# Benchtop CNC router, 800 x 800

**Who and why**
- Schools, labs and small shops want to cut wood, plastics and sheet up to furniture-panel size, and can't house an industrial machine.
- We sell from a catalogue, as a kit that the customer finishes with hand tools.

**Product**
- A three-axis benchtop CNC router with its controls.

**Performance**
- Travel: 800 x 800 mm, and 80 mm vertically.
- Feed across the table: 2,000 mm/min.
- Cutting force: 50 N in any direction.
- Returns to a point within 0.1 mm.
- Stock up to 60 mm high passes under everything that moves.
- About five hours of cutting a week.

**Fits**
- A bench 1,700 mm wide and 1,250 mm deep, under a shelf 430 mm above it. Controls may stand beside the machine.
- Two people can lift it: 50 kg at most.
- 230 V mains, 1,060 W in all.
- Cutters with 6.35 mm shanks.
- M6 threads in the table for work holding.
- NEMA 23 axis motors (holes 47.14 mm square), which we stock for other machines.

**Use and safety**
- Dust and chips everywhere. The room has extraction and guard screens.
- One stop button cuts the axes and the cutter together.
- The cutter must not sink when power goes.
- Learners will cut into the table: a spoiled area must be replaceable alone.

**Business**
- 500 a year.
- Catalogue price about €1,500, so parts and our labour must stay near €800.
- We are a sheet-metal and light machining shop. There is no money for dies or moulds, and our deburring tumbler takes pieces up to 300 mm long.

The designer's answer:

## What the brief loads

The hard case is 50 N at the cutter, with the cutter down at the table and far from every guide. I estimate the moving masses at 2.7 kg for the vertical slide with its router, 3.3 kg for the carriage and 5.8 kg for the gantry. Z lifts 2.7 kg, X moves 6.0 kg and Y moves 11.8 kg. At this price, long guides and screws are the first things to question.

## Choosing the layout

| Choice | Kept | Rejected, and why |
|---|---|---|
| Long Y travel | Gantry moves, table fixed | Moving table: a 1,060 mm bed travelling 800 mm needs 1,860 mm; the bench has 1,250 mm |
| X and Y guides | Acetal V wheels in the slots of the frame's own extrusions | Profile rails: three or more metre-long rails and their blocks on top of the frame, against an €800 budget |
| X and Y drive | Open toothed belts | Lead screws: three long screws with bearings at both ends; at 4 mm lead they turn at 500 rpm for 2,000 mm/min, the belt pulleys at 50 rpm |
| Gantry drive | A motor at each end | One motor and a cross shaft: saves a motor and driver, but adds a metre of shaft, bearings and couplings |
| Cutter motor | 710 W trim router | Induction spindle and inverter: dearer, and not needed for five hours a week |

## Frame and gantry

Two 20 x 60 rails, 1,060 long, stand 975 apart. Bent corner plates hold them above a low frame that lies on the bench. The X beam is 40 x 60 and 1,000 long. I estimate its sideways second moment at 1.2 x 10⁵ mm⁴, so 50 N at mid-span bends it 50 x 1000³ / (48 x 70,000 x 1.2 x 10⁵) = 0.12 mm with pinned ends. A 20 x 60 beam (1.75 x 10⁴ mm⁴) would bend 0.85 mm.

The gantry has seven wheels at each end and the carriage eight. The lower axles sit in eccentrics that are turned from outside to take up play. A 50 N push at table height acts 139 mm below the beam's centre. The wheels' upper and lower contact lines are about 60 mm apart, so the push acts 169 mm below the upper one, and the four lower wheels share 50 x 169 / 60 = 141 N, or 35 N each.

## Force at each axis

A 20-tooth pulley moves a GT2 belt 40 mm a turn. A motor that gives 0.7 N m running pulls 0.7 x 2π / 0.040 = 110 N.

| Axis | Needed | Available, running |
|---|---|---|
| X | 50 N cutting, plus 3 N to accelerate 6 kg at 0.5 m/s², plus wheel drag | 110 N |
| Y | 50 N, plus 6 N, plus drag; up to 46 N of the cut falls on one side | 110 N a side |
| Z | 50 N + 26 N weight | 385 N, at 35% screw efficiency |

Each Y belt lies in its rail's top slot, passes under one wheel, over the pulley and under the next wheel. The slot shelters it, and no return run is needed.

## A short, stiff Z unit

The slide runs on two 12 mm hardened rods, 196 long, with four linear bushings. A 50 N push at mid-length bends the pair 50 x 196³ / (48 x 210,000 x 2 x 1,018) = 0.018 mm, and the cutter's overhang adds to that. Rods of 8 mm would bend 0.09 mm before the overhang counts.

A Tr8 x 4 screw drives the slide. A motor straight above it, on the top plate, would stand in the path of the router's head, which rises 13 mm above that plate. A short closed belt therefore sets the motor 57 mm further back. Thrust bearings on both sides of the bottom plate fix the screw's foot; its top floats.

The Z unit turns about a dowel on the carriage, so the cutter can be squared to the table from side to side. Its four screws are reached from behind, through holes in the rear plate.

## A table that learners will cut

The bed is four MDF panels, 20 thick, each with 25 M6 inserts screwed in from below. A spoiled quarter comes off with its eight screws, after the four that hold the shield on that side. The screw heads lie 4 mm below the surface, so the area within the cutter's reach can be skimmed lightly. The crosswise seam falls over a wide frame member, and bent shields close the gap below the rails.

## Pieces without dies

| Pieces | Material | Process, and what it asks |
|---|---|---|
| Rails, beam, frame members, chain support | Aluminium 6063-T6 | Extruded stock section, sawn; ends tapped M5 |
| Gantry, carriage and Z plates | Steel S235, 4 mm | Laser cut flat; threads and close holes drilled |
| Corner plates, slide channel, chain brackets | Steel DC01, 3 mm | Laser and brake; 2 mm inner radius |
| Control box | Steel DC01, 1 mm | Laser and brake; edges brushed |
| Chip shields | Aluminium 5052-H32, 1.5 mm | Laser and brake; edges brushed |
| Clamp straps | Steel C45, 4 mm | Laser, brake, hardened |
| Z back plate and block, router clamp and cap, belt anchors | Aluminium 6061-T6 | Milled from sawn bar; no casting die |
| Bushing spacers | Aluminium 6061-T6 | Sawn tube |
| Belt pads | Stainless spring steel 301 | Laser |
| Z rods | Hardened shaft steel | Sawn; ends turned and tapped |
| Bed | MDF | Routed |
| Control board | FR4 | Assembled circuit board |

The corner plates' flanges stand one bend radius, 2 mm, off the extrusions. Washers 2 mm thick fill that gap. Shields and box are too long for the tumbler, hence the brushing.

Motors, drivers, wheels, belts, pulleys, bearings, chains, switches, supply and router are bought.

## Wiring and the stop

The control box stands to the right. One drag chain lies beside the right rail and a second behind the beam; they carry the motor leads, switch leads, earth and router cord. The stop button breaks the live core ahead of both the 24 V supply and the router's outlet. At 1,060 W the machine draws at least 4.6 A, behind a 6.3 A fuse.

## Building and servicing it

1. Screw the frame together, then the bed.
2. Fit the rear corner plates and rails.
3. Build the Z unit and carriage on the bench, roll the carriage onto the beam, add the gantry ends, then thread and pinch the X belt.
4. Roll the gantry on from the front and close the frame with the front corner plates.
5. Set the eccentrics, thread and pinch the Y belts, then fit shields, chains and router.

Both gantry ends stop against the corner plates' flanges, so pushing the gantry home squares it.

## Check against the brief

| Target | Verdict |
|---|---|
| Travel 800 x 800 x 80 | Met: 808 x 829 x 92 between stops, and at least 804 x 825 x 88 within the switches and Z's soft limit |
| 2,000 mm/min | Met: 50 rpm at the motors |
| 50 N | Met by the drives; the stiffness at the cutter is to be tested, see below |
| Within 0.1 mm | To be tested; a full motor step is 0.2 mm, so it relies on microstepping |
| 60 mm stock | Met: 73.5 mm under the Z screw's foot |
| Bench and shelf | Met: about 1,490 of 1,700 wide with the box, 1,120 of 1,250 deep with the cable chain's loop at full travel, 379 of 430 high |
| 50 kg | Met on an estimate of 39 kg; to be weighed |
| 230 V, 1,060 W | 230 V met; the power is met on an estimate of 710 + 176 = 886 W, to be measured. At about 1 Ω a phase the four motors' windings take 4 x 2 x 3² x 1 = 72 W. Their shafts take 28 W, with 0.7 N m at 50 rpm for X and Y and 225 rpm for Z, and I allow 50 W for drivers, board and fan. For these 150 W the supply, at 85% efficiency, takes 176 W |
| 6.35 shank, M6, NEMA 23 | Met: a 6.35 mm collet, 100 M6 inserts, and motor holes 47.14 mm square |
| Single stop | Met; the cutter still coasts down. Before release this must be timed, and if it takes over 10 s, the usual limit for woodworking machines, the router needs a brake that works without mains, which the model still lacks |
| Cutter stays up | To be tested: the weight puts 26 x 4 / 2π = 17 N mm on the screw, against thread friction and motor detent. If it sinks, Z needs a brake that holds without power, which isn't in the model yet |
| Replaceable table area | Met, by quarters |
| Dust, five hours a week | To be tested; wheels and belts are open, and the control box's air inlet needs a filter, which it doesn't have |
| Hand-tool assembly | To be tested with a customer |
| €800, no dies or moulds | Cost not worked out, and to be priced at 500 a year before release; belts, V wheels and stock extrusions serve it, and no piece needs a die or mould of its own |

The weak spots stay open:
- **Slim rails.** They are held only at their ends. At mid-length, 50 N across the machine bends them between 0.13 mm (ends fixed) and 0.5 mm (ends pinned). The gantry's weight can sag one by 0.2 mm. A 40 x 60 rail would be about seven times stiffer sideways. The buyer must say whether 0.1 mm has to hold under the 50 N; if so, the rails must take that section and the beam must be stiffened too. Until then, finishing cuts must be light.
- **Reach.** The cutter hangs ahead of the gantry, so the rear 205 mm of the bed can't be cut.
- **No encoders.** A stalled motor loses its place until the machine homes again. If one Y motor stalls, the gantry also goes askew, and homing can't see it, as both Y switches are on the right end. It must first be pushed against both corner plates with the power off. The left end needs a Y switch of its own, so that each side homes by itself.

design.py (build123d, millimetres) builds the pieces and their assembly, and ends with product, the parts list, where each made piece names the folder of its shop programs. Its other words: bodies: what moves as one, the first standing still; joins: how the copies of a body hold; joints: a tree, each at 0 in the pose drawn; stops: copies that meet at the end of a range; couples: gears, screws, belts and cables; cables: drawn only; order: each copy with the way it comes from, and how far; show: about six seconds of the product at work; beside: lies by the product; slings: cloth or cord fast to two bodies; bends: pressed aside as the other moves; yearly: how many are made in a year; spec: the ratings, loads, sizes and flows of such a product; drives: what moves each axis; tools: tool points with their payload; unit: two parts of one bought reducer or screw. Part 1 of 4:

FILE: design.py
import math
from functools import cache

from build123d import *


# Metric threads: pitch, tap drill, clearance hole
PITCH = {2: 0.4, 3: 0.5, 4: 0.7, 5: 0.8, 6: 1.0}
CORE = {2: 1.6, 3: 2.5, 4: 3.3, 5: 4.2, 6: 5.0}
CLEAR = {2: 2.4, 3: 3.4, 4: 4.5, 5: 5.5, 6: 6.6}

# V-slot extrusion, 20 series
CELL, CELL_R = 20, 1.5
MOUTH, THROAT, LIP = 9.2, 6.2, 1.8
POCKET_W, SLOT_FLOOR, SLOT_DEPTH = 11, 6, 6
END_THREAD, LEAD_IN = 16, 0.5

# Frame
FRAME_L, RAIL_X, RAIL_TOP = 1060, 487.5, 127
RAIL_SLOTS = [RAIL_TOP - CELL * (k + 0.5) for k in range(3)]
SIDE_SLOTS = [CELL * 1.5, CELL / 2]
CROSS_L = 2 * RAIL_X - CELL
CROSS_Y = [10, 180, 350, 520]  # the slots that the bed is screwed to
TIE_Y = [s * y for y in CROSS_Y[:3] for s in (-1, 1)]
TIE_BORE = 9
THIN, PLATE, BEND_R = 3, 4, 2  # bent steel, flat steel, inner radius
EDGE_BREAK = 0.2  # brushed on the shields and the box, which are too large to tumble
CORNER_H, CORNER_W, CORNER_KNEE, CORNER_NECK = 130, 50, 45, (22.5, 103)
CORNER_FLANGE, FLANGE_SCREW, CORNER_ROUND = 27, 15, 3
CORNER_CROSS, BELT_NOTCH = [20, 40], (8, 4)
SHIELD_T, SHIELD_W, SHIELD_H, SHIELD_L = 1.5, 20, 44, 1058
SHIELD_Y, SHIELD_HOLE, SHIELD_SCREW_HOLE = [-505, -167, 167, 505], 4, 6.6  # the wide holes let it seat on the bed

# Bed
BED_T, PANEL_W, PANEL_L, SEAM = 20, 475, 530, 0.5
BED_TOP = CELL + BED_T
GRID, GRID_N, GRID_HOLE = 100, 5, 8.5
BED_GRID = [(GRID * (i - GRID_N // 2), GRID * (j - GRID_N // 2)) for i in range(GRID_N) for j in range(GRID_N)]
BED_SCREW_X, BED_SINK_D, BED_SINK = 210, 11, 9
BED_SCREWS = [(s * BED_SCREW_X, y - PANEL_L / 2) for s in (-1, 1) for y in CROSS_Y]
INSERT_D, INSERT_L, INSERT_SEAT_D, INSERT_SEAT = 10, 13, 13, 1.5

# Work clamps
STRAP_W, STRAP_LEG, STRAP_SLOPE, STRAP_R = 25, 58, 22, 10
STRAP_SLOT, STRAP_SLOT_L = 7, 28
STAR_HUB = 12
CLAMP_X, CLAMP_Y = PANEL_W / 2 + GRID, PANEL_L / 2
CLAMPS = [(-1, -1, 39), (1, -1, 150), (1, 1, 212), (-1, 1, -36)]

# V wheels on 625 bearings, with the spacers and eccentrics of the V-slot system
WHEEL_D, WHEEL_W, WHEEL_TIP, WHEEL_RIDE = 24, 11, 5.3, 10  # the eccentrics press each flank 0.035 into its slot
BEARING_D, BEARING_W, WHEEL_RIB_D, WHEEL_EDGE, SHIM = 16, 5, 14, 0.3, 1
AXLE_HOLE, SPACER_D, SPACER_L, THICK_WASHER = 5.2, 8, 7, 2
CENTRE_SPACER_L = CELL - WHEEL_W
ECC_AF, ECC_HEX, ECC_BORE, ECC_THROW, ECC_SPIGOT_D, ECC_SPIGOT, ECC_EDGE, ECC_HOLE = 10, 6, 5.05, 0.79, 7.1, 2.5, 0.3, 7.2
ECC_BIAS = math.radians(20)  # short of mid-travel, which leaves 1.06 to tighten and 0.52 to ease
ECC_OFF = (-ECC_THROW * math.cos(ECC_BIAS), ECC_THROW * math.sin(ECC_BIAS))  # from an axle to its eccentric's hole
WIDE_SPACER_D = 10  # it bridges an eccentric's hole
STAND_OFF = WHEEL_W / 2 + SPACER_L  # from a wheel's middle to its plate

# NEMA 23 motors and GT2 belts
MOTOR_W, MOTOR_L, MOTOR_FLANGE, MOTOR_CAP = 56.4, 54, 5, 10
MOTOR_BOLTS, MOTOR_PILOT, PILOT_HOLE = 47.14, 38.1, 38.4
MOTOR_HOLES = [(i * MOTOR_BOLTS / 2, j * MOTOR_BOLTS / 2) for i in (-1, 1) for j in (-1, 1)]
SHAFT_D, SHAFT_L, SHAFT_FLAT, ROTOR_D = 6.35, 21, 2.7, 38
TEETH, BELT_PITCH, BELT_W, BELT_T = 20, 2, 6, 1.4
PULLEY_D, PULLEY_HUB_D, PULLEY_HUB, PULLEY_FACE, PULLEY_L = 12.2, 16, 7, 7, 15
BELT_SINK = WHEEL_D / 2 - WHEEL_RIDE  # the belt's back lies this far down in its slot
PINCH = 0.6  # the anchors press the belt's teeth flat
BELT_HELD = SLOT_DEPTH - BELT_T + PINCH  # the depth of a pinched belt's back
Y_ANCHOR, PAD_L, PAD_T = 517, 14, 1.2
ANCHOR_X, ANCHOR_L, ANCHOR_W, ANCHOR_T, ANCHOR_SCREW, TONGUE_L, TONGUE_W = 480, 30, 14, 3.5, 10, 9.5, 5.8
ANCHOR_GAP = 1  # the anchor stays clear of the beam, so its screws load the belt alone
TONGUE_H = BELT_HELD + ANCHOR_GAP

# Gantry; y from the Y pulleys
GANTRY_Y, PULLEY_Z = -97, 181
BEAM_L, BEAM_BACK, BEAM_Z = 2 * (RAIL_X + STAND_OFF), 52, 179
BEAM_Y, BEAM_TOP = GANTRY_Y + BEAM_BACK, BEAM_Z + 1.5 * CELL
BEAM_ENDS = [(BEAM_BACK + i * CELL / 2, BEAM_Z + j * CELL) for i in (-1, 1) for j in (-1, 0, 1)]
GANTRY_FRONT, GANTRY_REAR, GANTRY_LOW, GANTRY_HIGH = -72, 105, 47, 208
GANTRY_OUTLINE = [(GANTRY_FRONT, GANTRY_LOW), (GANTRY_REAR, GANTRY_LOW), (GANTRY_REAR, 186), (76, GANTRY_HIGH), (-31, GANTRY_HIGH + 3), (GANTRY_FRONT, 148)]
Y_IDLER = 20
Y_UPPER = [(y, RAIL_TOP + WHEEL_RIDE) for y in (-60, -Y_IDLER, Y_IDLER, 88)]
Y_LOWER = [(y, RAIL_TOP - 3 * CELL - WHEEL_RIDE) for y in (-60, 0, 88)]
SUPPORT = (98, 162)
GANTRY_SPARE = [(-63, 105), (-63, 126)]
Y_STOP, Y_STRIKER = FRAME_L / 2 - CORNER_FLANGE, 495  # both plates stop on the corner plates' flanges, which squares the gantry
STRIKER_NOTCH, STRIKER_R = (13, 11), 4.75

# Carriage; y from the beam's middle
CAR_W, CAR_IN = 104, CELL / 2 + STAND_OFF
CAR_OUT, CAR_LOW, CAR_HIGH = CAR_IN + PLATE, 129, 229
CAR_SHOULDER, CAR_NECK, CAR_TOP = 243, (31, 270), 294
X_IDLER, X_MOTOR_Z = 40, 264
X_UPPER = [(s * X_IDLER, BEAM_TOP + WHEEL_RIDE) for s in (-1, 1)]
X_LOWER = [(s * X_IDLER, BEAM_TOP - 3 * CELL - WHEEL_RIDE) for s in (-1, 1)]
X_STOPS = (-456, 464)  # the left one keeps the chain's loop off the gantry plate
X_STRIKER_Z, X_STRIKE = BEAM_Z + CELL, 3  # on its stop the rear plate is this far from the striker
CLIP_AT, CORD_D, CLIP_REACH, CLIP_W, CLIP_WALL = (-34, 258), 6, 10, 10, 1  # the clip of the router's cord

# Z unit; y from the beam's middle
Z_LOW, ROD_L, ROD_D, ROD_X, ROD_Y = 125, 196, 12, 20, -54
Z_HIGH = Z_LOW + ROD_L
BACK_W, BACK_T = 60, 10
BACK_Y = -CAR_OUT - BACK_T / 2
BACK_SCREWS = [(s * 10, z) for s in (-1, 1) for z in (138, 220)]  # below and above the beam, where a driver reaches them from behind
ACCESS_D, BACK_END_X, BACK_NOTCH = 9, 19, (20, 17)
PIVOT, DOWEL_D, DOWEL_L, DOWEL_SEAT, DOWEL_HOLE, DOWEL_OUT = (0, BEAM_Z), 5, 12, 4.98, 5.1, 3.5  # the unit is trammed about this dowel
SCREW_D, SCREW_LEAD, SCREW_Y, JOURNAL = 8, 4, -72, 5
Z_CENTRES = 57  # a 154 mm belt on two pulleys of 20 teeth
Z_MOTOR_Y, Z_PILOT_HOLE = SCREW_Y + Z_CENTRES, 39.2  # the motor shifts 0.5 each way to tension its belt
TOP_W, TOP_FRONT, TOP_REAR, Z_SEAT = 74, -82, 15, 12.99  # F695
TOP_SPARE = [(s * 32.5, y) for s in (-1, 1) for y in (-66, -36, -26, -6, 4)]
SPARE_D = 3.2
Z_PULLEY = Z_HIGH - 2 - PULLEY_L  # the shoulder that the screw's pulley sits on
THRUST_D, THRUST_H, THRUST_WASHER, SCREW_END, END_NUT = 12, 4, 1.2, 3.5, 2.5  # F5-12M, one on each side of the bottom plate
BOTTOM_FRONT = -79
BLOCK_W, BLOCK_REAR, BLOCK_FRONT, BLOCK_Z, BLOCK_H = 65, -39, -80, 213, 79
BUSH_D, BUSH_L, BUSH_SEAT, BUSH_PLAY = 21, 30, 21.02, 0.5  # LM12UU
CLIP_D, CLIP_T, CLIP_GROOVE, CLIP_EDGE = 22, 1, 1.1, 2  # DIN 472 21
TUBE_D, TUBE_WALL, TUBE_L = 20, 2, BLOCK_H - 2 * (CLIP_EDGE + CLIP_T + BUSH_L) - BUSH_PLAY
NUT_D, NUT_SEAT, NUT_FLANGE, NUT_SCREW = 10.2, 10.3, 3.5, 8
BLOCK_RELIEF = (18, THRUST_H + 1)  # clears the upper thrust bearing
BLOCK_SCREWS = [(s * 27, z) for s in (-1, 1) for z in (5, 58)]
CHANNEL_W, CHANNEL_D, CHANNEL_H, CHANNEL_Z = 100, 23, 96, 203
Z_UP, Z_DOWN = 4, BLOCK_Z - Z_LOW  # on the lower stop the cutter is 5 into the bed; the controller's soft limit ends the stroke 2 before it
Z_STOP = (17, BLOCK_Z + BLOCK_H + Z_UP + 4.25)

# Router and its clamp
ROUTER_Y, ROUTER_Z, ROUTER_TURN, BARREL_D = -125, 176, -9, 65
HOLDER_W, HOLDER_H, HOLDER_Z, HOLDER_GAP = 95, 40, 224, 1
HOLDER_BACK = BLOCK_FRONT - THIN - ROUTER_Y
CAP_EAR, CAP_FRONT, CAP_FLAT, CAP_ROOT = 20, 37, 15, 31
HOLDER_SCREWS = [(s * 39.5, z) for s in (-1, 1) for z in (8, 32)]
HEAD_X, HEAD_L, HEAD_W, HEAD_R = -4, 92, 75, 31
BARREL_L, BAND_Z, CAP_Z, ROUTER_H = 95, 109, 122, 158
SPINDLE_NOSE, COLLET_D, CUTTER_D, CUTTER_TIP = -33, 7.9, 6.35, -53

# Limit switches; they open with the lever's tip 8.0 to 9.6 from their holes, and on its stop an axis holds it at 7.6
SWITCH_L, SWITCH_H, SWITCH_T, SWITCH_PRESSED = 20, 10, 6.4, 10.6
SWITCH_HOLES, X_TOUCH, Y_TOUCH = [(-4.75, 3), (4.75, 3)], 6, -9  # from a striker up to its switch's middle
Z_SWITCH_X = -20
SWITCH_PLUG, SWITCH_POLE = (518, -146, 150), 2.5
CONNECTORS, CONNECTOR_L = [(-54, -71, z) for z in (258, 272)], 24

# Drag chains, 10 x 20 inside
CHAIN_W, CHAIN_H, CHAIN_PITCH, CHAIN_SIDE, CHAIN_BAR = 27, 15, 20, 3.5, 2.5
CHAIN_END, CHAIN_FLOOR, CHAIN_SCREWS = 28, 3, (8, 20)
BRACKET_L, BRACKET_W, BRACKET_H, BRACKET_PIVOT = 33, 33, 20, 31
BRACKET_HOLES = [(5.5, 13), (16, 13)]
CHAIN_OFF = SUPPORT[0] - BEAM_BACK - CAR_OUT  # from a plate to its chain's middle
X_BRACKET, Y_BRACKET = (-29, 225), (69, 168)
X_CHAIN_FIXED, Y_CHAIN_FIXED, Y_CHAIN_BEND = 430, -42, 232
Y_CHAIN_X = BEAM_L / 2 + PLATE + CHAIN_OFF
FOOT_OFF = Y_CHAIN_X - RAIL_X - CELL / 2
CHAIN_TIES, TIE_W, TIE_T = (337, 455), 3.6, 1
SLEEVE_D, SLEEVE_TIE, SLEEVE_TIE_WAY = 15, (547, -100, 11), (1, -0.3, 0)
FOOT_W, FOOT_H, FOOT_HOLES = FOOT_OFF + CHAIN_W / 2, 38, [(8, SIDE_SLOTS[0]), (25, SIDE_SLOTS[0])]

# Control box, about its own middle
BOX_W, BOX_L, BOX_H, BOX_T, BOX_R, BOX_FEET = 300, 490, 62, 1, 1, 4
BOX_AT, BOX_TURN = (769, -258), 1.7
BOX_FLOOR, BOX_TAB_W, BOX_TAB_H = BOX_FEET + BOX_T, 200, 58
LID_SCREW_X, LID_SCREW_Z, LID_SCREW_HOLE, CLINCH_HOLE = 85, 50, 4, 4.2
BUTTONS, BUTTON_D = [(x, -214) for x in (-117, -87, -57)], 12
KNOB_AT, POT_D, STOP_AT, STOP_D = (-8, -210), 7, (42, -213), 16
FAN_AT, FAN_W, FAN_T, FAN_HOLE, FAN_SCREW = (102, -198), 50, 10, 46, 20
FAN_SCREWS = [(FAN_AT[0] + i * FAN_SCREW, FAN_AT[1] + j * FAN_SCREW) for i in (-1, 1) for j in (-1, 1)]
PLUG_W, PLUG_N, PLUG_Z, STRIP_Y = 20.32, 8, 44, 143  # four poles at 5.08
STRIP_L, STRIP_H = PLUG_W * PLUG_N + 2, 12
STRIP_SCREWS = [STRIP_Y + s * (STRIP_L / 2 + 5) for s in (-1, 1)]
OUTLET_AT, OUTLET, OUTLET_DEEP, PLUG_L = (58, 21), (32.5, 24.8), 30, 40  # IEC 60320 sheet F, for the router
OUTLET_SCREWS = [(OUTLET_AT[0] + s * 21, OUTLET_AT[1]) for s in (-1, 1)]
SUPPLY_AT, SUPPLY = (75, 120), (115, 215, 30)
SUPPLY_SCREWS = [(SUPPLY_AT[0] + i * 25, SUPPLY_AT[1] + j * 75) for i in (-1, 1) for j in (-1, 1)]
DRIVERS, DRIVER, DRIVER_EAR = [(-62, 186 - 104 * k) for k in range(4)], (56, 96, 33), 44
RELAY_AT, RELAY, RELAY_EAR = (88, -44), (44, 58, 26), 24
BOX_NUTS = [(x, y + s * DRIVER_EAR) for x, y in DRIVERS for s in (-1, 1)] + [(RELAY_AT[0], RELAY_AT[1] + s * RELAY_EAR) for s in (-1, 1)]
BOARD_AT, BOARD_W, BOARD_L, BOARD_T, STANDOFF_L = (97, -118), 100, 80, 1.6, 8
BOARD_HOLES = [(i * (BOARD_W / 2 - 5), j * (BOARD_L / 2 - 5)) for i in (-1, 1) for j in (-1, 1)]
BOARD_Z = BOX_FEET + STANDOFF_L
USB_Y, USB_HOLE = 0, (11.5, 10.5)
USB_Z = BOARD_Z + BOARD_T + 5.5
INLET_AT, INLET = (-32, 33), (47, 27.5)  # IEC 60320 C14 with switch and fuse
INLET_SCREWS = [(INLET_AT[0] + s * 29, INLET_AT[1]) for s in (-1, 1)]
EARTH_AT, LID_EARTH, WALL_EARTH, LUG_T = (132, -66), (125, 48), (90, 12), 0.8  # the paint is masked under the lugs
FRAME_EARTH_Y, BEAM_EARTH_X, CAR_EARTH, SLIDE_EARTH = -105, 488, (-23, 216), (-39, 281)
SHEATH_D, MAINS_CLIPS = 7, [(66, -5, 0), (36, -50, 90), (36, -140, 90), (40, 4, 0), (-20, 30, 0)]  # they hold the mains cables down, away from all other leads
VENTS, VENT = [(110 + 9 * k, 33) for k in range(13)], (30, 4)

LOW = (Align.CENTER, Align.CENTER, Align.MIN)
HIGH = (Align.CENTER, Align.CENTER, Align.MAX)


def at(point, z=(0, 0, 1), x=None):
    """A place whose z points along z, and whose x along x."""
    return Location(Plane(origin=point, z_dir=z, x_dir=x or ((0, 1, 0) if abs(z[0]) > 0.9 else (1, 0, 0))))


PX, NX, PY, NY, UP, DOWN = (1, 0, 0), (-1, 0, 0), (0, 1, 0), (0, -1, 0), (0, 0, 1), (0, 0, -1)


def holes(points, d):
    """Holes through a flat piece."""
    with Locations(*points):
        Hole(d / 2)


def bores(spots, d, depth):
    """Flat-bottomed holes, each down the z of its spot."""
    with Locations(*spots):
        Cylinder(d / 2, depth, align=HIGH, mode=Mode.SUBTRACT)


def drill_depth(size, depth):
    return depth + 3 * PITCH[size]


def tapped(spots, size, depth):
    """Blind threads, drilled three pitches deeper."""
    bores(spots, size, depth)
    bores(spots, CORE[size], drill_depth(size, depth))


def rounded(points, r):
    """A polygon with all its corners rounded."""
    with BuildSketch() as s:
        Polygon(*points, align=None)
        fillet(s.vertices(), r)
    return s.sketch


def bent(points, t, r):
    """The section of a strip of thickness t, bent at right angles; the points run anticlockwise along its outside."""
    ways = [(Vector(b) - Vector(a)).normalized() for a, b in zip(points, points[1:])]
    sides = [Vector(-w.Y, w.X) * t for w in ways]
    inner = [Vector(p) + a + b for p, a, b in zip(points, [Vector(), *sides], [*sides, Vector()])]
    with BuildSketch() as s:
        Polygon(*points, *[(p.X, p.Y) for p in inner[::-1]], align=None)
        for corners, radius in ((points[1:-1], r + t), (inner[1:-1], r)):
            fillet([v for v in s.vertices() if any((Vector(v) - Vector(c)).length < 1e-6 for c in corners)], radius)
    return s.sketch


def cut_edges(sheet, t):
    """Where the two faces of a sheet of thickness t meet its outline, slots and windows."""
    is_rim = lambda face: 2 * face.area < t * sum(edge.length for edge in face.edges())
    rim = {edge for face in sheet.faces().filter_by(is_rim) for edge in face.edges()}
    return [edge for face in sheet.faces() if not is_rim(face) for edge in face.edges() if edge in rim and not edge.is_closed]


def turned(profile):
    """A solid of revolution about z from (radius, z) points."""
    with BuildPart() as p:
        with BuildSketch(Plane.XZ):
            Polygon(*profile, align=None)
        revolve(axis=Axis.Z)
    return p.part


def ring(bore, d, t):
    with BuildPart() as p:
        Cylinder(d / 2, t, align=LOW)
        Hole(bore / 2)
    return p.part


# ---------------------------------------------------------------- extrusions

def cells(cols, rows):
    return [(CELL * (i - (cols - 1) / 2), CELL * (j - (rows - 1) / 2)) for i in range(cols) for j in range(rows)]


@cache
def v_slot(cols, rows):
    """The section: a slot in each outer face of a cell, a core in its middle, voids between cells."""
    face, core = CELL / 2, CELL / 2 - SLOT_DEPTH
    knee = core + (POCKET_W - SLOT_FLOOR) / 2
    slot = [(MOUTH / 2, face), (THROAT / 2, face - (MOUTH - THROAT) / 2), (THROAT / 2, face - LIP), (POCKET_W / 2, face - LIP), (POCKET_W / 2, knee), (SLOT_FLOOR / 2, core)]
    wall = POCKET_W / 2 + LIP
    quarter = [(face - core, SLOT_FLOOR / 2), (face - wall, wall - core + SLOT_FLOOR / 2), (face - wall, face - LIP)]
    half = [*quarter, *[(-x, y) for x, y in quarter[::-1]]]
    with BuildSketch() as s:
        RectangleRounded(cols * CELL, rows * CELL, CELL_R)
        middles = cells(cols, rows)
        for x, y in middles:
            for turn, (i, j) in {0: (0, 1), 90: (-1, 0), 180: (0, -1), 270: (1, 0)}.items():
                if (x + i * CELL, y + j * CELL) not in middles:
                    with Locations(Location((x, y), turn)):
                        Polygon(*slot, *[(-a, b) for a, b in slot[::-1]], align=None, mode=Mode.SUBTRACT)
                elif i + j > 0 and (j or y or rows == 1):
                    with Locations(Location((x + i * face, y + j * face), turn + 90)):
                        Polygon(*half, *[(-a, -b) for a, b in half], align=None, mode=Mode.SUBTRACT)
        if cols > 1 and rows > 1:
            with Locations(*cells(cols - 1, rows - 1)):
                Rectangle(CELL - 2 * core + 1, CELL - 2 * core + 1, mode=Mode.SUBTRACT)
        with Locations(*middles):
            Circle(CORE[5] / 2, mode=Mode.SUBTRACT)
    return s.sketch


def core_ends(cols, rows, length):
    return [at((x, y, s * length / 2), (0, 0, s)) for x, y in cells(cols, rows) for s in (-1, 1)]


def extrusion(cols, rows, length):
    """A length along z, with every core tapped M5 at both ends."""
    with BuildPart() as p:
        extrude(v_slot(cols, rows), length / 2, dir=UP, both=True)
        bores(core_ends(cols, rows, length), 5, END_THREAD)
    return p.part


def make_y_rail():
    return extrusion(1, 3, FRAME_L)


SIDE_TIES = [at((-CELL / 2, -CELL / 2, y), NX) for y in TIE_Y]


def make_side_member():
    with BuildPart() as p:
        add(extrusion(1, 2, FRAME_L))
        bores(SIDE_TIES, TIE_BORE, SLOT_DEPTH)
        bores(SIDE_TIES, CLEAR[5], CELL)
    return p.part


def make_cross_member():
    return extrusion(1, 1, CROSS_L)


def make_middle_member():
    return extrusion(2, 1, CROSS_L)


def make_x_beam():
    return extrusion(2, 3, BEAM_L)


def make_chain_support():
    return extrusion(1, 1, BEAM_L)


# ---------------------------------------------------------------- frame and bed

CORNER_OUT = -CELL / 2 - BEND_R - THIN
CORNER_FACE_HOLES = [(0, z) for z in RAIL_SLOTS + SIDE_SLOTS] + [(x, CELL / 2) for x in CORNER_CROSS]
CORNER_SIDE_HOLES = RAIL_SLOTS + SIDE_SLOTS
CORNER_EDGE = [(CORNER_W, 0), (CORNER_W + 2, CORNER_KNEE), CORNER_NECK, (CORNER_NECK[0], CORNER_H)]


def make_corner_plate_left():
    """Its face lies on the ends of rail and side member; its flange stands one bend radius off their sides."""
    with BuildPart() as p:
        extrude(bent([(CORNER_OUT, CORNER_FLANGE), (CORNER_OUT, -THIN), (CORNER_W + 5, -THIN)], THIN, BEND_R), CORNER_H, dir=UP)
        extrude(Plane.XZ * rounded([(-40, 0), *CORNER_EDGE, (-40, CORNER_H)], CORNER_ROUND), 40, both=True, mode=Mode.INTERSECT)
        fillet(p.edges().filter_by(Axis.X).group_by(Axis.Y)[-1], CORNER_ROUND)
        with Locations((0, -THIN / 2, CORNER_H)):
            Box(BELT_NOTCH[0], THIN, BELT_NOTCH[1], align=HIGH, mode=Mode.SUBTRACT)
        bores([at((x, -THIN, z), NY) for x, z in CORNER_FACE_HOLES], CLEAR[5], THIN)
        bores([at((CORNER_OUT, FLANGE_SCREW, z), NX) for z in CORNER_SIDE_HOLES], CLEAR[5], THIN)
    return p.part


def make_corner_plate_right():
    with BuildPart() as p:
        add(make_corner_plate_left())
        mirror(about=Plane.YZ, mode=Mode.REPLACE)
    return p.part


def make_chip_shield():
    with BuildPart() as p:
        extrude(Plane.XZ * bent([(0, SHIELD_H), (0, 0), (SHIELD_W, 0)], SHIELD_T, SHIELD_T), SHIELD_L / 2, both=True)
        bores([at((SHIELD_T, y, RAIL_SLOTS[2] - BED_TOP), PX) for y in SHIELD_Y], SHIELD_SCREW_HOLE, SHIELD_T)
        bores([at((SHIELD_W / 2, y, SHIELD_T)) for y in SHIELD_Y], SHIELD_HOLE, SHIELD_T)
        chamfer(cut_edges(p.part, SHIELD_T), EDGE_BREAK)
    return p.part


def make_bed_panel():
    with BuildPart() as p:
        Box(PANEL_W - SEAM, PANEL_L - SEAM, BED_T, align=LOW)
        holes(BED_GRID, GRID_HOLE)
        holes(BED_SCREWS, CLEAR[5])
        bores([at((x, y, BED_T)) for x, y in BED_SCREWS], BED_SINK_D, BED_SINK)
        bores([at((x, y, 0), DOWN) for x, y in BED_GRID], INSERT_SEAT_D, INSERT_SEAT)
    return p.part


def strap_leg():
    """One leg in the flat, from the end of the bend."""
    with BuildSketch() as s:
        Rectangle(STRAP_LEG, STRAP_W, align=(Align.MIN, Align.CENTER))
        fillet(s.vertices().group_by(Axis.X)[-1], CORNER_ROUND)
        SlotOverall(2 * STRAP_SLOT_L, STRAP_SLOT, mode=Mode.SUBTRACT)
    return s.sketch


def make_clamp_strap():
    """An arch about the middle of its bend, hardened to spring back from a hand-tight star nut."""
    root = Plane(Rot(0, STRAP_SLOPE, 0) * Pos(0, 0, STRAP_R))
    with BuildPart() as p:
        extrude(root * strap_leg(), PLATE, dir=root.z_dir)
        revolve(p.faces().filter_by(GeomType.PLANE).sort_by(Axis.X)[:2], Axis((0, 0, 0), NY), STRAP_SLOPE)
        mirror(about=Plane.YZ)
    return p.part


# ---------------------------------------------------------------- flat plates, x across and y up

def switch_spot(face, z, way):
    """Middle of a switch's base on a plate, for a striker whose near side stands at face when the axis is on its stop."""
    return face - way * SWITCH_PRESSED, z


def switch_holes(face, z, way):
    u, v = switch_spot(face, z, way)
    return [(u + way * b, v + a) for a, b in SWITCH_HOLES]


def about(points, middle):
    return [(x + middle[0], y + middle[1]) for x, y in points]


def plate(outline, cut, drilled):
    """A 4 mm plate with its holes, each list by diameter; threads stand at their major diameter."""
    with BuildPart() as p:
        extrude(rounded(outline, PLATE), PLATE, dir=UP)
        for d, points in [*cut.items(), *drilled.items()]:
            holes(points, d)
    return p.part


GANTRY_EDGES = [(GANTRY_FRONT, -1), (GANTRY_REAR, 1)]
Y_SWITCHES = [(edge - way * (Y_STOP - Y_STRIKER + STRIKER_R), RAIL_SLOTS[0] + Y_TOUCH, way) for edge, way in GANTRY_EDGES]
X_SWITCHES = [(s * (CAR_W / 2 + X_STRIKE), X_STRIKER_Z + X_TOUCH, s) for s in (-1, 1)]
GANTRY_CUT = {PILOT_HOLE: [(0, PULLEY_Z)], CLEAR[5]: [*BEAM_ENDS, SUPPORT]}
GANTRY_DRILLED = {AXLE_HOLE: Y_UPPER, ECC_HOLE: about(Y_LOWER, ECC_OFF), 4: about(MOTOR_HOLES, (0, PULLEY_Z)) + about(BRACKET_HOLES, Y_BRACKET)}
LEFT_DRILLED = {**GANTRY_DRILLED, SPARE_D: GANTRY_SPARE}
RIGHT_DRILLED = {**GANTRY_DRILLED, 2: [h for s in Y_SWITCHES for h in switch_holes(*s)]}
CAR_AXLES = {AXLE_HOLE: X_UPPER, ECC_HOLE: about(X_LOWER, ECC_OFF)}
FRONT_CUT, FRONT_DRILLED = {CLEAR[5]: BACK_SCREWS}, {**CAR_AXLES, DOWEL_HOLE: [PIVOT]}
REAR_CUT = {PILOT_HOLE: [(0, X_MOTOR_Z)], ACCESS_D: BACK_SCREWS}
REAR_DRILLED = {**CAR_AXLES, 5: [CAR_EARTH], 4: about(MOTOR_HOLES, (0, X_MOTOR_Z)) + [(s * (u - X_BRACKET[0]), v + X_BRACKET[1]) for u, v in BRACKET_HOLES for s in (-1, 1)] + [CLIP_AT],
                2: [h for s in X_SWITCHES for h in switch_holes(*s)]}
RODS, BACK_ENDS = [(s * ROD_X, ROD_Y) for s in (-1, 1)], [(s * BACK_END_X, BACK_Y) for s in (-1, 1)]
TOP_CUT = {Z_PILOT_HOLE: [(0, Z_MOTOR_Y)], CLEAR[5]: RODS}
TOP_DRILLED = {4: about(MOTOR_HOLES, (0, Z_MOTOR_Y)), SPARE_D: TOP_SPARE}
BOTTOM_CUT = {CLEAR[5]: [*RODS, (0, SCREW_Y)], CLEAR[4]: BACK_ENDS}
SINK_D = 9.2  # ISO 10642 M4
SEAT_MOUTH, TOP_SEAT = 13.6, at((0, SCREW_Y, PLATE))


def make_gantry_plate():
    return plate(GANTRY_OUTLINE, GANTRY_CUT, LEFT_DRILLED)


def make_switch_gantry_plate():
    """The right plate; the strikers enter its notches to reach the switches."""
    with BuildPart() as p:
        add(plate(GANTRY_OUTLINE, GANTRY_CUT, RIGHT_DRILLED))
        with BuildSketch():
            with Locations(*[(edge, RAIL_SLOTS[0]) for edge, _ in GANTRY_EDGES]):
                RectangleRounded(2 * STRIKER_NOTCH[0], STRIKER_NOTCH[1], PLATE)
        extrude(amount=PLATE, mode=Mode.SUBTRACT)
    return p.part


def make_carriage_front_plate():
    return plate([(-CAR_W / 2, CAR_LOW), (CAR_W / 2, CAR_LOW), (CAR_W / 2, CAR_HIGH), (-CAR_W / 2, CAR_HIGH)], FRONT_CUT, FRONT_DRILLED)


def make_carriage_rear_plate():
    side = [(CAR_W / 2, CAR_LOW), (CAR_W / 2, CAR_SHOULDER), CAR_NECK, (CAR_NECK[0], CAR_TOP)]
    return plate([*side, *[(-x, z) for x, z in side[::-1]]], REAR_CUT, REAR_DRILLED)


def make_z_top_plate():
    with BuildPart() as p:
        add(plate([(-TOP_W / 2, TOP_FRONT), (TOP_W / 2, TOP_FRONT), (TOP_W / 2, TOP_REAR), (-TOP_W / 2, TOP_REAR)], TOP_CUT, TOP_DRILLED))
        with Locations(*[(x, y, PLATE) for x, y in BACK_ENDS]):
            CounterSinkHole(CLEAR[4] / 2, SINK_D / 2, counter_sink_angle=90)  # under the motor
        with Locations(TOP_SEAT):
            CounterSinkHole(Z_SEAT / 2, SEAT_MOUTH / 2, counter_sink_angle=90)
    return p.part


def make_z_bottom_plate():
    return plate([(-BACK_W / 2, BOTTOM_FRONT), (BACK_W / 2, BOTTOM_FRONT), (BACK_W / 2, -CAR_OUT + 2), (-BACK_W / 2, -CAR_OUT + 2)], BOTTOM_CUT, {})


# ---------------------------------------------------------------- Z unit

Z_SWITCH_Z = BLOCK_Z + BLOCK_H + Z_UP + SWITCH_PRESSED
Z_SWITCH_HOLES = [(Z_SWITCH_X + a, Z_SWITCH_Z - b) for a, b in SWITCH_HOLES]
BACK_END_SPOTS = [at((x, z, BACK_T / 2), way) for x, _ in BACK_ENDS for z, way in ((Z_LOW, NY), (Z_HIGH, PY))]
BACK_THREAD, SWITCH_THREAD, ROD_THREAD, NOTCH_R = 10, 5, 14, 4


def make_z_back_plate():
    """Ties the rods' two plates to the carriage; the Z belt passes through its notch."""
    with BuildPart() as p:
        with BuildSketch():
            with Locations((0, Z_LOW + ROD_L / 2)):
                Rectangle(BACK_W, ROD_L)
            with Locations((0, Z_HIGH)):
                RectangleRounded(BACK_NOTCH[0], 2 * BACK_NOTCH[1], NOTCH_R, mode=Mode.SUBTRACT)
        extrude(amount=BACK_T)
        holes([*BACK_SCREWS, Z_STOP], 5)
        with Locations(at((*PIVOT, 0), DOWN)):
            CounterSinkHole(DOWEL_SEAT / 2, DOWEL_SEAT / 2 + LEAD_IN, counter_sink_angle=90)
        tapped([at((x, z, BACK_T)) for x, z in Z_SWITCH_HOLES], 2, SWITCH_THREAD)
        tapped(BACK_END_SPOTS, 4, BACK_THREAD)
    return p.part


ROD_ENDS = [at((0, 0, 0), DOWN), at((0, 0, ROD_L))]


def make_z_rod():
    with BuildPart() as p:
        Cylinder(ROD_D / 2, ROD_L, align=LOW)
        chamfer(p.edges().filter_by(GeomType.CIRCLE), LEAD_IN)
        tapped(ROD_ENDS, 5, ROD_THREAD)
    return p.part


NUT_SCREWS = [(s * NUT_SCREW, SCREW_Y) for s in (-1, 1)]
BLOCK_THREAD, NUT_THREAD = 11, 8


def make_z_block():
    with BuildPart() as p:
        with Locations((0, (BLOCK_REAR + BLOCK_FRONT) / 2)):
            Box(BLOCK_W, BLOCK_REAR - BLOCK_FRONT, BLOCK_H, align=LOW)
        holes(RODS, BUSH_SEAT)
        chamfer(p.edges().filter_by(GeomType.CIRCLE), LEAD_IN)
        bores([at((x, y, z), way) for x, y in RODS for z, way in ((CLIP_EDGE, DOWN), (BLOCK_H - CLIP_EDGE, UP))], CLIP_D, CLIP_GROOVE)
        holes([(0, SCREW_Y)], NUT_SEAT)
        bores([at((0, SCREW_Y, 0), DOWN)], *BLOCK_RELIEF)
        tapped([at((x, y, BLOCK_H)) for x, y in NUT_SCREWS], 3, NUT_THREAD)
        tapped([at((x, BLOCK_FRONT, z), NY) for x, z in BLOCK_SCREWS], 5, BLOCK_THREAD)
    return p.part


def make_bushing_spacer():
    return ring(TUBE_D - 2 * TUBE_WALL, TUBE_D, TUBE_L)


CHANNEL_HOLES = {CLEAR[5]: about(BLOCK_SCREWS, (0, BLOCK_Z - CHANNEL_Z)), CLEAR[6]: about(HOLDER_SCREWS, (0, HOLDER_Z - CHANNEL_Z)), 5: about([SLIDE_EARTH], (0, -CHANNEL_Z))}


def make_slide_channel():
    with BuildPart() as p:
        extrude(bent([(-CHANNEL_W / 2, CHANNEL_D), (-CHANNEL_W / 2, 0), (CHANNEL_W / 2, 0), (CHANNEL_W / 2, CHANNEL_D)], THIN, BEND_R), CHANNEL_H, dir=UP)
        fillet(p.edges().filter_by(Axis.X).group_by(Axis.Y)[-1], CORNER_ROUND)
        for d, points in CHANNEL_HOLES.items():
            bores([at((x, 0, z), NY) for x, z in points], d, THIN)
    return p.part


HOLDER_THREAD = 13


def make_router_clamp():
    """About the router's axis; the bore takes a 65 mm barrel."""
    with BuildPart() as p:
        with BuildSketch():
            with Locations((0, HOLDER_GAP / 2)):
                Rectangle(HOLDER_W, HOLDER_BACK - HOLDER_GAP / 2, align=(Align.CENTER, Align.MIN))
            Circle(BARREL_D / 2, mode=Mode.SUBTRACT)
        extrude(amount=HOLDER_H)
        tapped([at((x, y, z), way) for x, z in HOLDER_SCREWS for y, way in ((HOLDER_GAP / 2, NY), (HOLDER_BACK, PY))], 6, HOLDER_THREAD)
    return p.part


CAP_SIDE = [(HOLDER_W / 2, -HOLDER_GAP / 2), (HOLDER_W / 2, -CAP_EAR), (CAP_ROOT, -CAP_EAR), (CAP_FLAT, -CAP_FRONT)]
CAP_ROOT_R = 7.5


def make_clamp_cap():
    with BuildPart() as p:
        with BuildSketch() as s:
            Polygon(*[(-x, y) for x, y in CAP_SIDE], *CAP_SIDE[::-1], align=None)
            fillet([v for v in s.vertices() if abs(abs(v.X) - CAP_ROOT) < 1e-6], CAP_ROOT_R)
            Circle(BARREL_D / 2, mode=Mode.SUBTRACT)
        extrude(amount=HOLDER_H)
        bores([at((x, -CAP_EAR, z), NY) for x, z in HOLDER_SCREWS], CLEAR[6], CAP_EAR)
    return p.part


# ---------------------------------------------------------------- anchors and chain brackets

def make_belt_anchor():
    """Its tongue reaches down the slot and pinches the belt on the floor."""
    with BuildPart() as p:
        Box(ANCHOR_L, ANCHOR_W, ANCHOR_T, align=LOW)
        Box(TONGUE_L, TONGUE_W, TONGUE_H, align=HIGH)
        holes([(s * ANCHOR_SCREW, 0) for s in (-1, 1)], CLEAR[5])
    return p.part


def make_belt_pad():
    """It lies between a Y belt and the tip of its screw, and spreads the screw's force over seven teeth."""
    with BuildPart() as p:
        with BuildSketch():
            RectangleRounded(PAD_L, TONGUE_W, 1)
        extrude(amount=PAD_T)
    return p.part


def shelf_screws(off):
    return [(BRACKET_PIVOT - u, off) for u in CHAIN_SCREWS]


def bracket(width, height, leg_holes, size, off):
    """An angle along x: its leg lies on y = 0, and a chain's end on its shelf."""
    with BuildPart() as p:
        extrude(Plane.YZ * bent([(0, height), (0, 0), (width, 0)], THIN, BEND_R), BRACKET_L, dir=PX)
        bores([at((x, THIN, z), PY) for x, z in leg_holes], CLEAR[size], THIN)
        bores([at((x, y, THIN)) for x, y in shelf_screws(off)], 3, THIN)
    return p.part


def make_chain_bracket():
    with BuildPart() as p:
        add(bracket(BRACKET_W, BRACKET_H, BRACKET_HOLES, 4, CHAIN_OFF))
        mirror(about=Plane.YZ, mode=Mode.REPLACE)
    return p.part


def make_chain_foot():
    with BuildPart() as p:
        add(bracket(FOOT_W, FOOT_H, FOOT_HOLES, 5, FOOT_OFF))
        mirror(about=Plane.YZ, mode=Mode.REPLACE)
    return p.part


# ---------------------------------------------------------------- control box

BASE_L, TAB_RELIEF, WALL_ROUND = BOX_L - 2 * BOX_T - 0.8, (2, 3), 3  # the walls' corners clear the lid's bends
BOARD_POSTS = about(BOARD_HOLES, BOARD_AT)
FLOOR_HOLES = {CLINCH_HOLE: BOX_NUTS + BOARD_POSTS, CLEAR[4]: SUPPLY_SCREWS, 4: [EARTH_AT]}
LID_HOLES = {BUTTON_D + 0.2: BUTTONS, POT_D + 0.2: [KNOB_AT], STOP_D + 0.2: [STOP_AT], FAN_HOLE: [FAN_AT], CLEAR[3]: FAN_SCREWS}
LID_SCREWS = [(s * LID_SCREW_X, LID_SCREW_Z) for s in (-1, 1)]


def left_wall_cuts():
    """In y and z: the terminal strip and the router's outlet with their screws, and the earth stud."""
    with BuildSketch() as s:
        with Locations((STRIP_Y, PLUG_Z)):
            Rectangle(STRIP_L + 0.6, STRIP_H + 0.6)
        with Locations(OUTLET_AT):
            Rectangle(*OUTLET)
        with Locations(*[(y, PLUG_Z) for y in STRIP_SCREWS], *OUTLET_SCREWS):
            Circle(CLEAR[3] / 2)
        with Locations(WALL_EARTH):
            Circle(2)
    return s.sketch


def right_wall_cuts():
    """In y and z: mains inlet, USB socket and air inlet."""
    with BuildSketch() as s:
        with Locations(INLET_AT):
            Rectangle(*INLET)
        with Locations(*INLET_SCREWS):
            Circle(CLEAR[3] / 2)
        with Locations((BOARD_AT[1] + USB_Y, USB_Z)):
            Rectangle(*USB_HOLE)
        with Locations(*VENTS):
            SlotOverall(*VENT, rotation=90)
    return s.sketch


def make_box_base():
    top = BOX_H - BOX_T
    with BuildPart() as p:
        extrude(Plane.XZ * bent([(-BOX_W / 2, top), (-BOX_W / 2, BOX_FEET), (BOX_W / 2, BOX_FEET), (BOX_W / 2, top)], BOX_T, BOX_R), BASE_L / 2, both=True)
        fillet(p.edges().filter_by(Axis.X).group_by(Axis.Z)[-1], WALL_ROUND)
        with Locations(*[(0, s * BASE_L / 2, BOX_FEET) for s in (-1, 1)]):
            Box(BOX_TAB_W + 2 * TAB_RELIEF[0], 2 * TAB_RELIEF[1], 10, mode=Mode.SUBTRACT)
        extrude(Plane.YZ * bent([(-BASE_L / 2, BOX_TAB_H), (-BASE_L / 2, BOX_FEET), (BASE_L / 2, BOX_FEET), (BASE_L / 2, BOX_TAB_H)], BOX_T, BOX_R), BOX_TAB_W / 2, both=True)
        for d, points in FLOOR_HOLES.items():
            holes(points, d)
        bores([at((x, s * BASE_L / 2, z), (0, s, 0)) for x, z in LID_SCREWS for s in (-1, 1)], CLINCH_HOLE, BOX_T)
        extrude(Plane.YZ.offset(-BOX_W / 2) * left_wall_cuts(), BOX_T, dir=PX, mode=Mode.SUBTRACT)
        extrude(Plane.YZ.offset(BOX_W / 2) * right_wall_cuts(), BOX_T, dir=NX, mode=Mode.SUBTRACT)
        chamfer(cut_edges(p.part, BOX_T), EDGE_BREAK)
    return p.part


def make_box_lid():
    with BuildPart() as p:
        extrude(Plane.YZ * bent([(BOX_L / 2, BOX_FEET), (BOX_L / 2, BOX_H), (-BOX_L / 2, BOX_H), (-BOX_L / 2, BOX_FEET)], BOX_T, BOX_R), BOX_W / 2, both=True)
        for d, points in LID_HOLES.items():
            holes(points, d)
        bores([at((x, s * BOX_L / 2, z), (0, s, 0)) for x, z in LID_SCREWS for s in (-1, 1)], LID_SCREW_HOLE, BOX_T)
        bores([at((LID_EARTH[0], BOX_L / 2, LID_EARTH[1]), PY)], 4, BOX_T)
        chamfer(cut_edges(p.part, BOX_T), EDGE_BREAK)
    return p.part


def make_control_board():
    with BuildPart() as p:
        Box(BOARD_W, BOARD_L, BOARD_T, align=LOW)
        holes(BOARD_HOLES, 3.2)
    return p.part


# ---------------------------------------------------------------- bought: fasteners, bearings and wheels

def hexagon(af):
    with BuildSketch() as s:
        RegularPolygon(af / 2, 6, major_radius=False)
    return s.sketch


def screw(d, length, head, key, key_depth):
    """The head, as (radius, z) points, stands on z = 0, and the shank points down."""
    tip = 0.75 * PITCH[d]
    with BuildPart() as p:
        add(turned([(0, -length), (d / 2 - tip, -length), (d / 2, tip - length), *head, (0, head[-1][1])]))
        if key:
            extrude(Plane.XY.offset(head[-1][1]) * hexagon(key), key_depth, dir=DOWN, mode=Mode.SUBTRACT)
    return p.part


def make_cap_screw(d, length, high=None):
    """ISO 4762; DIN 7984 with a low head."""
    r, key, h = {2: 1.9, 3: 2.75, 4: 3.5, 5: 4.25, 6: 5}[d], {2: 1.5, 3: 2.5, 4: 3, 5: 4, 6: 5}[d], high or d
    return screw(d, length, [(d / 2, 0), (r, 0), (r, 0.9 * h), (r - 0.1 * h, h)], key, 0.55 * h)


def make_button_screw(d, length):
    r, h = 0.95 * d, 0.55 * d
    return screw(d, length, [(d / 2, 0), (r, 0), (r, 0.15 * h), (0.8 * r, 0.6 * h), (0.42 * r, h)], {3: 2, 4: 2.5, 5: 3}[d], 0.7 * h)


def make_countersunk_screw(d, length):
    return screw(d, length, [(d / 2, -0.62 * d), (1.12 * d, 0)], 2.5, 1.8)


def make_set_screw(d, length):
    return screw(d, length, [(d / 2, 0)], d / 2, 2)


def make_hex_bolt(d, length):
    with BuildPart() as p:
        add(screw(d, length, [(d / 2, 0)], 0, 0))
        extrude(hexagon(10), 4, dir=UP)
    return p.part


def make_nut(d, af, high, collar=0):
    with BuildPart() as p:
        extrude(hexagon(af), high, dir=UP)
        if collar:
            with Locations((0, 0, high)):
                Cone(0.47 * af, 0.4 * af, collar, align=LOW)
        Hole(d / 2)
    return p.part


NUT_UNDER, NUT_ENDS, NUT_BALL, TEE_UNDER, TEE_TOP = 4.5, (-4.5, 7), (4.8, 1.5), 3.3, 0.2


def make_slot_nut():
    """M5, for a 6 mm slot; z = 0 is the extrusion's face, and the slot runs along x. Its sprung ball keeps it where it is put."""
    side = [(3.9, -NUT_UNDER), (5, -3.4), (5, -LIP), (2.9, -LIP), (2.9, -0.8)]
    with BuildPart() as p:
        with BuildSketch(Plane.YZ.offset(NUT_ENDS[0])):
            Polygon(*side, *[(-y, z) for y, z in side[::-1]], align=None)
        extrude(amount=NUT_ENDS[1] - NUT_ENDS[0])
        with Locations((NUT_BALL[0], 0, NUT_BALL[1] - SLOT_DEPTH)):
            Sphere(NUT_BALL[1], arc_size2=0)
        Hole(2.5)
    return p.part


def make_tee_nut():
    """Stamped, with a drawn collar; a belt passes under it."""
    with BuildPart() as p:
        with Locations((0, 0, -TEE_UNDER)):
            Box(10, 10, TEE_UNDER - LIP, align=LOW)
            Cylinder(3, TEE_UNDER - TEE_TOP, align=LOW)
        Hole(2.5)
    return p.part


def make_dowel():
    r = DOWEL_D / 2
    return turned([(0, 0), (r - 0.5, 0), (r, 0.5), (r, DOWEL_L - 0.5), (r - 0.5, DOWEL_L), (0, DOWEL_L)])


def make_bed_insert():
    return turned([(3, 0), (6, 0), (6, 1), (INSERT_D / 2, 1), (INSERT_D / 2, INSERT_L), (3, INSERT_L)])


def make_star_nut():
    with BuildPart() as p:
        with BuildSketch(Plane.XY.offset(6)) as s:
            Circle(10)
            with PolarLocations(10, 6):
                Circle(4)
            fillet(s.vertices(), 2)
        extrude(amount=8)
        Cylinder(STAR_HUB / 2, 16, align=LOW)
        Hole(3)
    return p.part


def make_clinch_nut():
    return turned([(1.5, -0.9), (CLINCH_HOLE / 2, -0.9), (CLINCH_HOLE / 2, 0), (3.15, 0), (3.15, 1.5), (1.5, 1.5)])


def make_earth_stud():
    return turned([(0, 0), (2, 0), (2, 11.5), (1.55, 12), (0, 12)])


def make_outer_ring(bore, d, w, flange=0):
    """A ball bearing's outer ring with its two seals."""
    lip = [(d / 2 + flange, 0), (d / 2 + flange, 1), (d / 2, 1)] if flange else [(d / 2 - 0.3, 0), (d / 2, 0.3)]
    return turned([(bore / 2, 0.3), (d / 2 - 1.4, 0.3), (d / 2 - 1.4, 0), *lip, (d / 2, w - 0.3), (d / 2 - 0.3, w), (d / 2 - 1.4, w), (d / 2 - 1.4, w - 0.3), (bore / 2, w - 0.3)])


def make_thrust_shaft_washer():
    """The turning washer of a thrust ball bearing, on its cage."""
    bore, r, top = JOURNAL / 2, THRUST_D / 2 - 0.1, THRUST_H - THRUST_WASHER
    return turned([(bore + 0.7, THRUST_WASHER), (r - 0.6, THRUST_WASHER), (r - 0.6, top), (r, top), (r, THRUST_H), (bore, THRUST_H), (bore, top), (bore + 0.7, top)])


def make_wheel():
    half, flank, seat = WHEEL_W / 2, WHEEL_D / 2 - (WHEEL_W - WHEEL_TIP) / 2, BEARING_D / 2
    side = [(WHEEL_RIB_D / 2, SHIM / 2), (seat, SHIM / 2), (seat, half - WHEEL_EDGE), (seat + WHEEL_EDGE, half), (flank, half), (WHEEL_D / 2, WHEEL_TIP / 2)]
    return turned([*[(r, -z) for r, z in side], *side[::-1]])

def make_eccentric():
    """Its hexagon stands on the plate's outer face, where a spanner reaches it, and its spigot in the plate."""
    with BuildPart() as p:
        extrude(hexagon(ECC_AF), ECC_HEX, dir=UP)
        Cylinder(ECC_SPIGOT_D / 2, ECC_SPIGOT, align=HIGH)
        chamfer(p.edges().group_by(Axis.Z)[0], ECC_EDGE)
        holes([(ECC_THROW, 0)], ECC_BORE)
    return p.part


def make_linear_bushing():
    r, groove = BUSH_D / 2, BUSH_D / 2 - 0.5
    side = [(r - 0.5, 0), (r, 0.5), (r, 3.5), (groove, 3.5), (groove, 4.8), (r, 4.8)]
    return turned([(ROD_D / 2 + 0.015, 0), *side, *[(a, BUSH_L - z) for a, z in side[::-1]], (ROD_D / 2 + 0.015, BUSH_L)])


def make_circlip():
    """As it sits in its groove."""
    r = CLIP_D / 2
    with BuildPart() as p:
        with BuildSketch():
            Circle(r)
            with Locations((0.5, 0)):
                Circle(r - 1.9, mode=Mode.SUBTRACT)
            with PolarLocations(r - 2.2, 2, start_angle=-22, angular_range=44, endpoint=True):
                Circle(2)
                Circle(1, mode=Mode.SUBTRACT)
            with Locations((r, 0)):
                Rectangle(r, 3, mode=Mode.SUBTRACT)
        extrude(amount=CLIP_T)
    return p.part


# ---------------------------------------------------------------- bought: motors, pulleys, belts, screw

def motor_outline():
    """NEMA 23 behind its flange: a square, notched for the four screws."""
    with BuildSketch() as s:
        Rectangle(MOTOR_W, MOTOR_W)
        with Locations(*[(math.copysign(MOTOR_W / 2, x), math.copysign(MOTOR_W / 2, y)) for x, y in MOTOR_HOLES]):
            RectangleRounded(19, 19, 5, mode=Mode.SUBTRACT)
        chamfer([v for v in s.vertices() if max(abs(v.X), abs(v.Y)) > MOTOR_W / 2 - 0.01], 1.5)
    return s.sketch


STATOR_L, STATOR_BORE, YOKE_D, POLE_W, MOTOR_BEARING = MOTOR_L - 2 * MOTOR_CAP, ROTOR_D + 0.4, 49, 7, (19, 6)


def make_motor_front_cap():
    with BuildPart() as p:
        extrude(motor_outline(), MOTOR_CAP, dir=DOWN)
        with BuildSketch():
            RectangleRounded(MOTOR_W, MOTOR_W, 4)
        extrude(amount=-MOTOR_FLANGE)
        Cylinder(MOTOR_PILOT / 2, 1.6, align=LOW)
        holes(MOTOR_HOLES, 5)
        Hole(4.5)
        bores([at((0, 0, -MOTOR_CAP), DOWN)], YOKE_D, 3)
        bores([at((0, 0, -MOTOR_CAP), DOWN)], MOTOR_BEARING[0], 3 + MOTOR_BEARING[1])
    return p.part


def make_motor_stator():
    with BuildPart() as p:
        with BuildSketch(Plane.XY.offset(-MOTOR_CAP)):
            add(motor_outline())
            Circle(YOKE_D / 2, mode=Mode.SUBTRACT)
            with PolarLocations(STATOR_BORE / 2 + 2.5, 8):
                Rectangle(7, POLE_W)
            with PolarLocations(STATOR_BORE / 2 - 0.4, 8):
                Rectangle(2, 13)
            Circle(STATOR_BORE / 2, mode=Mode.SUBTRACT)
        extrude(amount=-STATOR_L)
    return p.part


def make_motor_winding():
    """Eight coils round the poles, and the ring that connects them."""
    with BuildPart() as p:
        with PolarLocations(STATOR_BORE / 2 + 2.6, 8):
            with Locations((0, 0, -MOTOR_L / 2)):
                Box(3, 13, STATOR_L + 4)
                Box(3, POLE_W, STATOR_L, mode=Mode.SUBTRACT)
        with Locations((0, 0, -MOTOR_L + MOTOR_CAP - 2.8)):
            add(ring(2 * 21, 2 * 23.5, 1))
    return p.part


def make_motor_rear_cap():
    with BuildPart() as p:
        extrude(Plane.XY.offset(-MOTOR_L) * motor_outline(), MOTOR_CAP, dir=UP)
        with Locations((0, MOTOR_W / 2, 5 - MOTOR_L)):
            Box(12, 4, 7)
        Hole(4.5)
        bores([at((0, 0, MOTOR_CAP - MOTOR_L))], YOKE_D, 3)
        bores([at((0, 0, MOTOR_CAP - MOTOR_L))], MOTOR_BEARING[0], 2 + MOTOR_BEARING[1])
    return p.part


def make_motor_rotor():
    r, drum = SHAFT_D / 2, ROTOR_D / 2
    with BuildPart() as p:
        add(turned([(0, -51.5), (r, -51.5), (r, -45.9), (4.5, -45.9), (4.5, -43), (drum, -43), (drum, -11), (4.5, -11), (4.5, -7.1), (r, -7.1), (r, SHAFT_L - 0.4), (r - 0.4, SHAFT_L), (0, SHAFT_L)]))
        with Locations((SHAFT_FLAT + 1, 0, SHAFT_L)):
            Box(2, SHAFT_D, 16, align=HIGH, mode=Mode.SUBTRACT)
    return p.part


def make_pulley(bore, flange=True):
    """GT2, 20 teeth, hub first."""
    with BuildPart() as p:
        with BuildSketch():
            Circle(PULLEY_D / 2)
            with PolarLocations(PULLEY_D / 2 - 0.2, TEETH):
                Circle(0.56, mode=Mode.SUBTRACT)
        extrude(amount=PULLEY_L)
        Cylinder(PULLEY_HUB_D / 2, PULLEY_HUB, align=LOW)
        if flange:
            with Locations((0, 0, PULLEY_L)):
                Cylinder(PULLEY_HUB_D / 2, PULLEY_L - PULLEY_HUB - PULLEY_FACE, align=HIGH)
        Hole(bore / 2)
        bores([at((PULLEY_HUB_D / 2, 0, PULLEY_HUB / 2), PX)], 4, PULLEY_HUB_D / 2)
    return p.part


BELT_RUN, BELT_FLOOR = -BELT_SINK - BELT_T / 2, BELT_T / 2 - SLOT_DEPTH


def belt(corners):
    """An open belt along x, through (x, z, bend radius); z = 0 is the extrusion's top."""
    # the 2 mm teeth are left off
    with BuildPart() as p:
        with BuildSketch(Plane.XZ):
            with BuildLine():
                FilletPolyline(*[c[:2] for c in corners], radius=[c[2] for c in corners[1:-1]])
                offset(amount=BELT_T / 2, kind=Kind.INTERSECTION)
            make_face()
        extrude(amount=BELT_W / 2, both=True)
    return p.part


def make_y_belt(front, rear):
    """Its tails stand up behind the corner plates; each is given by how far it leans out."""
    end = lambda out, high: [(492, BELT_RUN, 20), (506, BELT_FLOOR, 20), (527, BELT_FLOOR, 2.5), (527.5, 0.35 * high, 0.6 * high), (527.5 + out, high, 0)]
    return belt([*[(-x, z, r) for x, z, r in end(*front)[::-1]], *end(*rear)])


def make_x_belt():
    end = [(451, BELT_RUN, 20), (463, BELT_FLOOR, 20), (498, BELT_FLOOR, 2.5)]
    left = [(498, 12, 9), (528, 6, 22), (556, -60, 90), (551, -150, 0)]
    right = [(498, 18, 15), (520, 32, 0)]
    return belt([*[(-x, z, r) for x, z, r in (end + left)[::-1]], *end, *right])


def belt_loop(idler, high):
    """The part of an open belt that rises from under two wheels over the pulley."""
    # it travels with the motor, so it is drawn apart from the run in the slot
    on_wheel, on_pulley = (WHEEL_D + BELT_T) / 2, (PULLEY_D + BELT_T) / 2
    to_wheel = Vector(idler, WHEEL_RIDE - high)
    leaves = math.degrees(math.atan2(to_wheel.Y, to_wheel.X) + math.acos((on_wheel + on_pulley) / to_wheel.length))
    with BuildPart() as p:
        with BuildSketch(Plane.XZ):
            with BuildLine():
                right = CenterArc((idler, WHEEL_RIDE), on_wheel, 180 + leaves, 75 - leaves)
                left = CenterArc((-idler, WHEEL_RIDE), on_wheel, -leaves, leaves - 75)
                top = CenterArc((0, high), on_pulley, leaves, 180 - 2 * leaves)
                Line(right @ 0, top @ 0)
                Line(top @ 1, left @ 0)
            trace(line_width=BELT_T)
            with Locations((0, -BELT_SINK)):
                Rectangle(4 * idler, 4, align=(Align.CENTER, Align.MAX), mode=Mode.SUBTRACT)
        extrude(amount=BELT_W / 2, both=True)
    return p.part


def make_y_belt_loop():
    return belt_loop(Y_IDLER, PULLEY_Z - RAIL_TOP)


def make_x_belt_loop():
    return belt_loop(X_IDLER, X_MOTOR_Z - BEAM_TOP)


def make_z_belt():
    with BuildPart() as p:
        with BuildSketch():
            SlotCenterToCenter(Z_CENTRES, PULLEY_D + 2 * BELT_T, rotation=90)
            SlotCenterToCenter(Z_CENTRES, PULLEY_D, rotation=90, mode=Mode.SUBTRACT)
        extrude(amount=BELT_W / 2, both=True)
    return p.part


JOURNAL_FLAT = 2
SCREW_FOOT, SCREW_SHOULDER = Z_LOW - PLATE - THRUST_H - SCREW_END, Z_LOW + THRUST_H


def make_z_screw():
    """Its foot is fixed between two thrust bearings by a shoulder and a nut; its top floats in a radial bearing."""
    # bought with its ends turned; the trapezoidal thread is drawn plain
    r, j, top = SCREW_D / 2, JOURNAL / 2, Z_HIGH + PLATE + 1
    with BuildPart() as p:
        add(turned([(0, SCREW_FOOT), (j - 0.4, SCREW_FOOT), (j, SCREW_FOOT + 0.4), (j, SCREW_SHOULDER), (r, SCREW_SHOULDER), (r, Z_PULLEY), (j, Z_PULLEY), (j, top - 0.4), (j - 0.4, top), (0, top)]))
        with Locations((JOURNAL_FLAT + 1, 0, Z_PULLEY + PULLEY_L - PULLEY_HUB / 2)):
            Box(2, JOURNAL, 6, mode=Mode.SUBTRACT)
    return p.part


def make_z_nut():
    with BuildPart() as p:
        with BuildSketch():
            Circle(11)
            Rectangle(22, NUT_D + 0.4, mode=Mode.INTERSECT)
        extrude(amount=NUT_FLANGE)
        Cylinder(NUT_D / 2, 15, align=HIGH)
        Hole(SCREW_D / 2 + 0.03)
        holes([(x, 0) for x, _ in NUT_SCREWS], CLEAR[3])
    return p.part
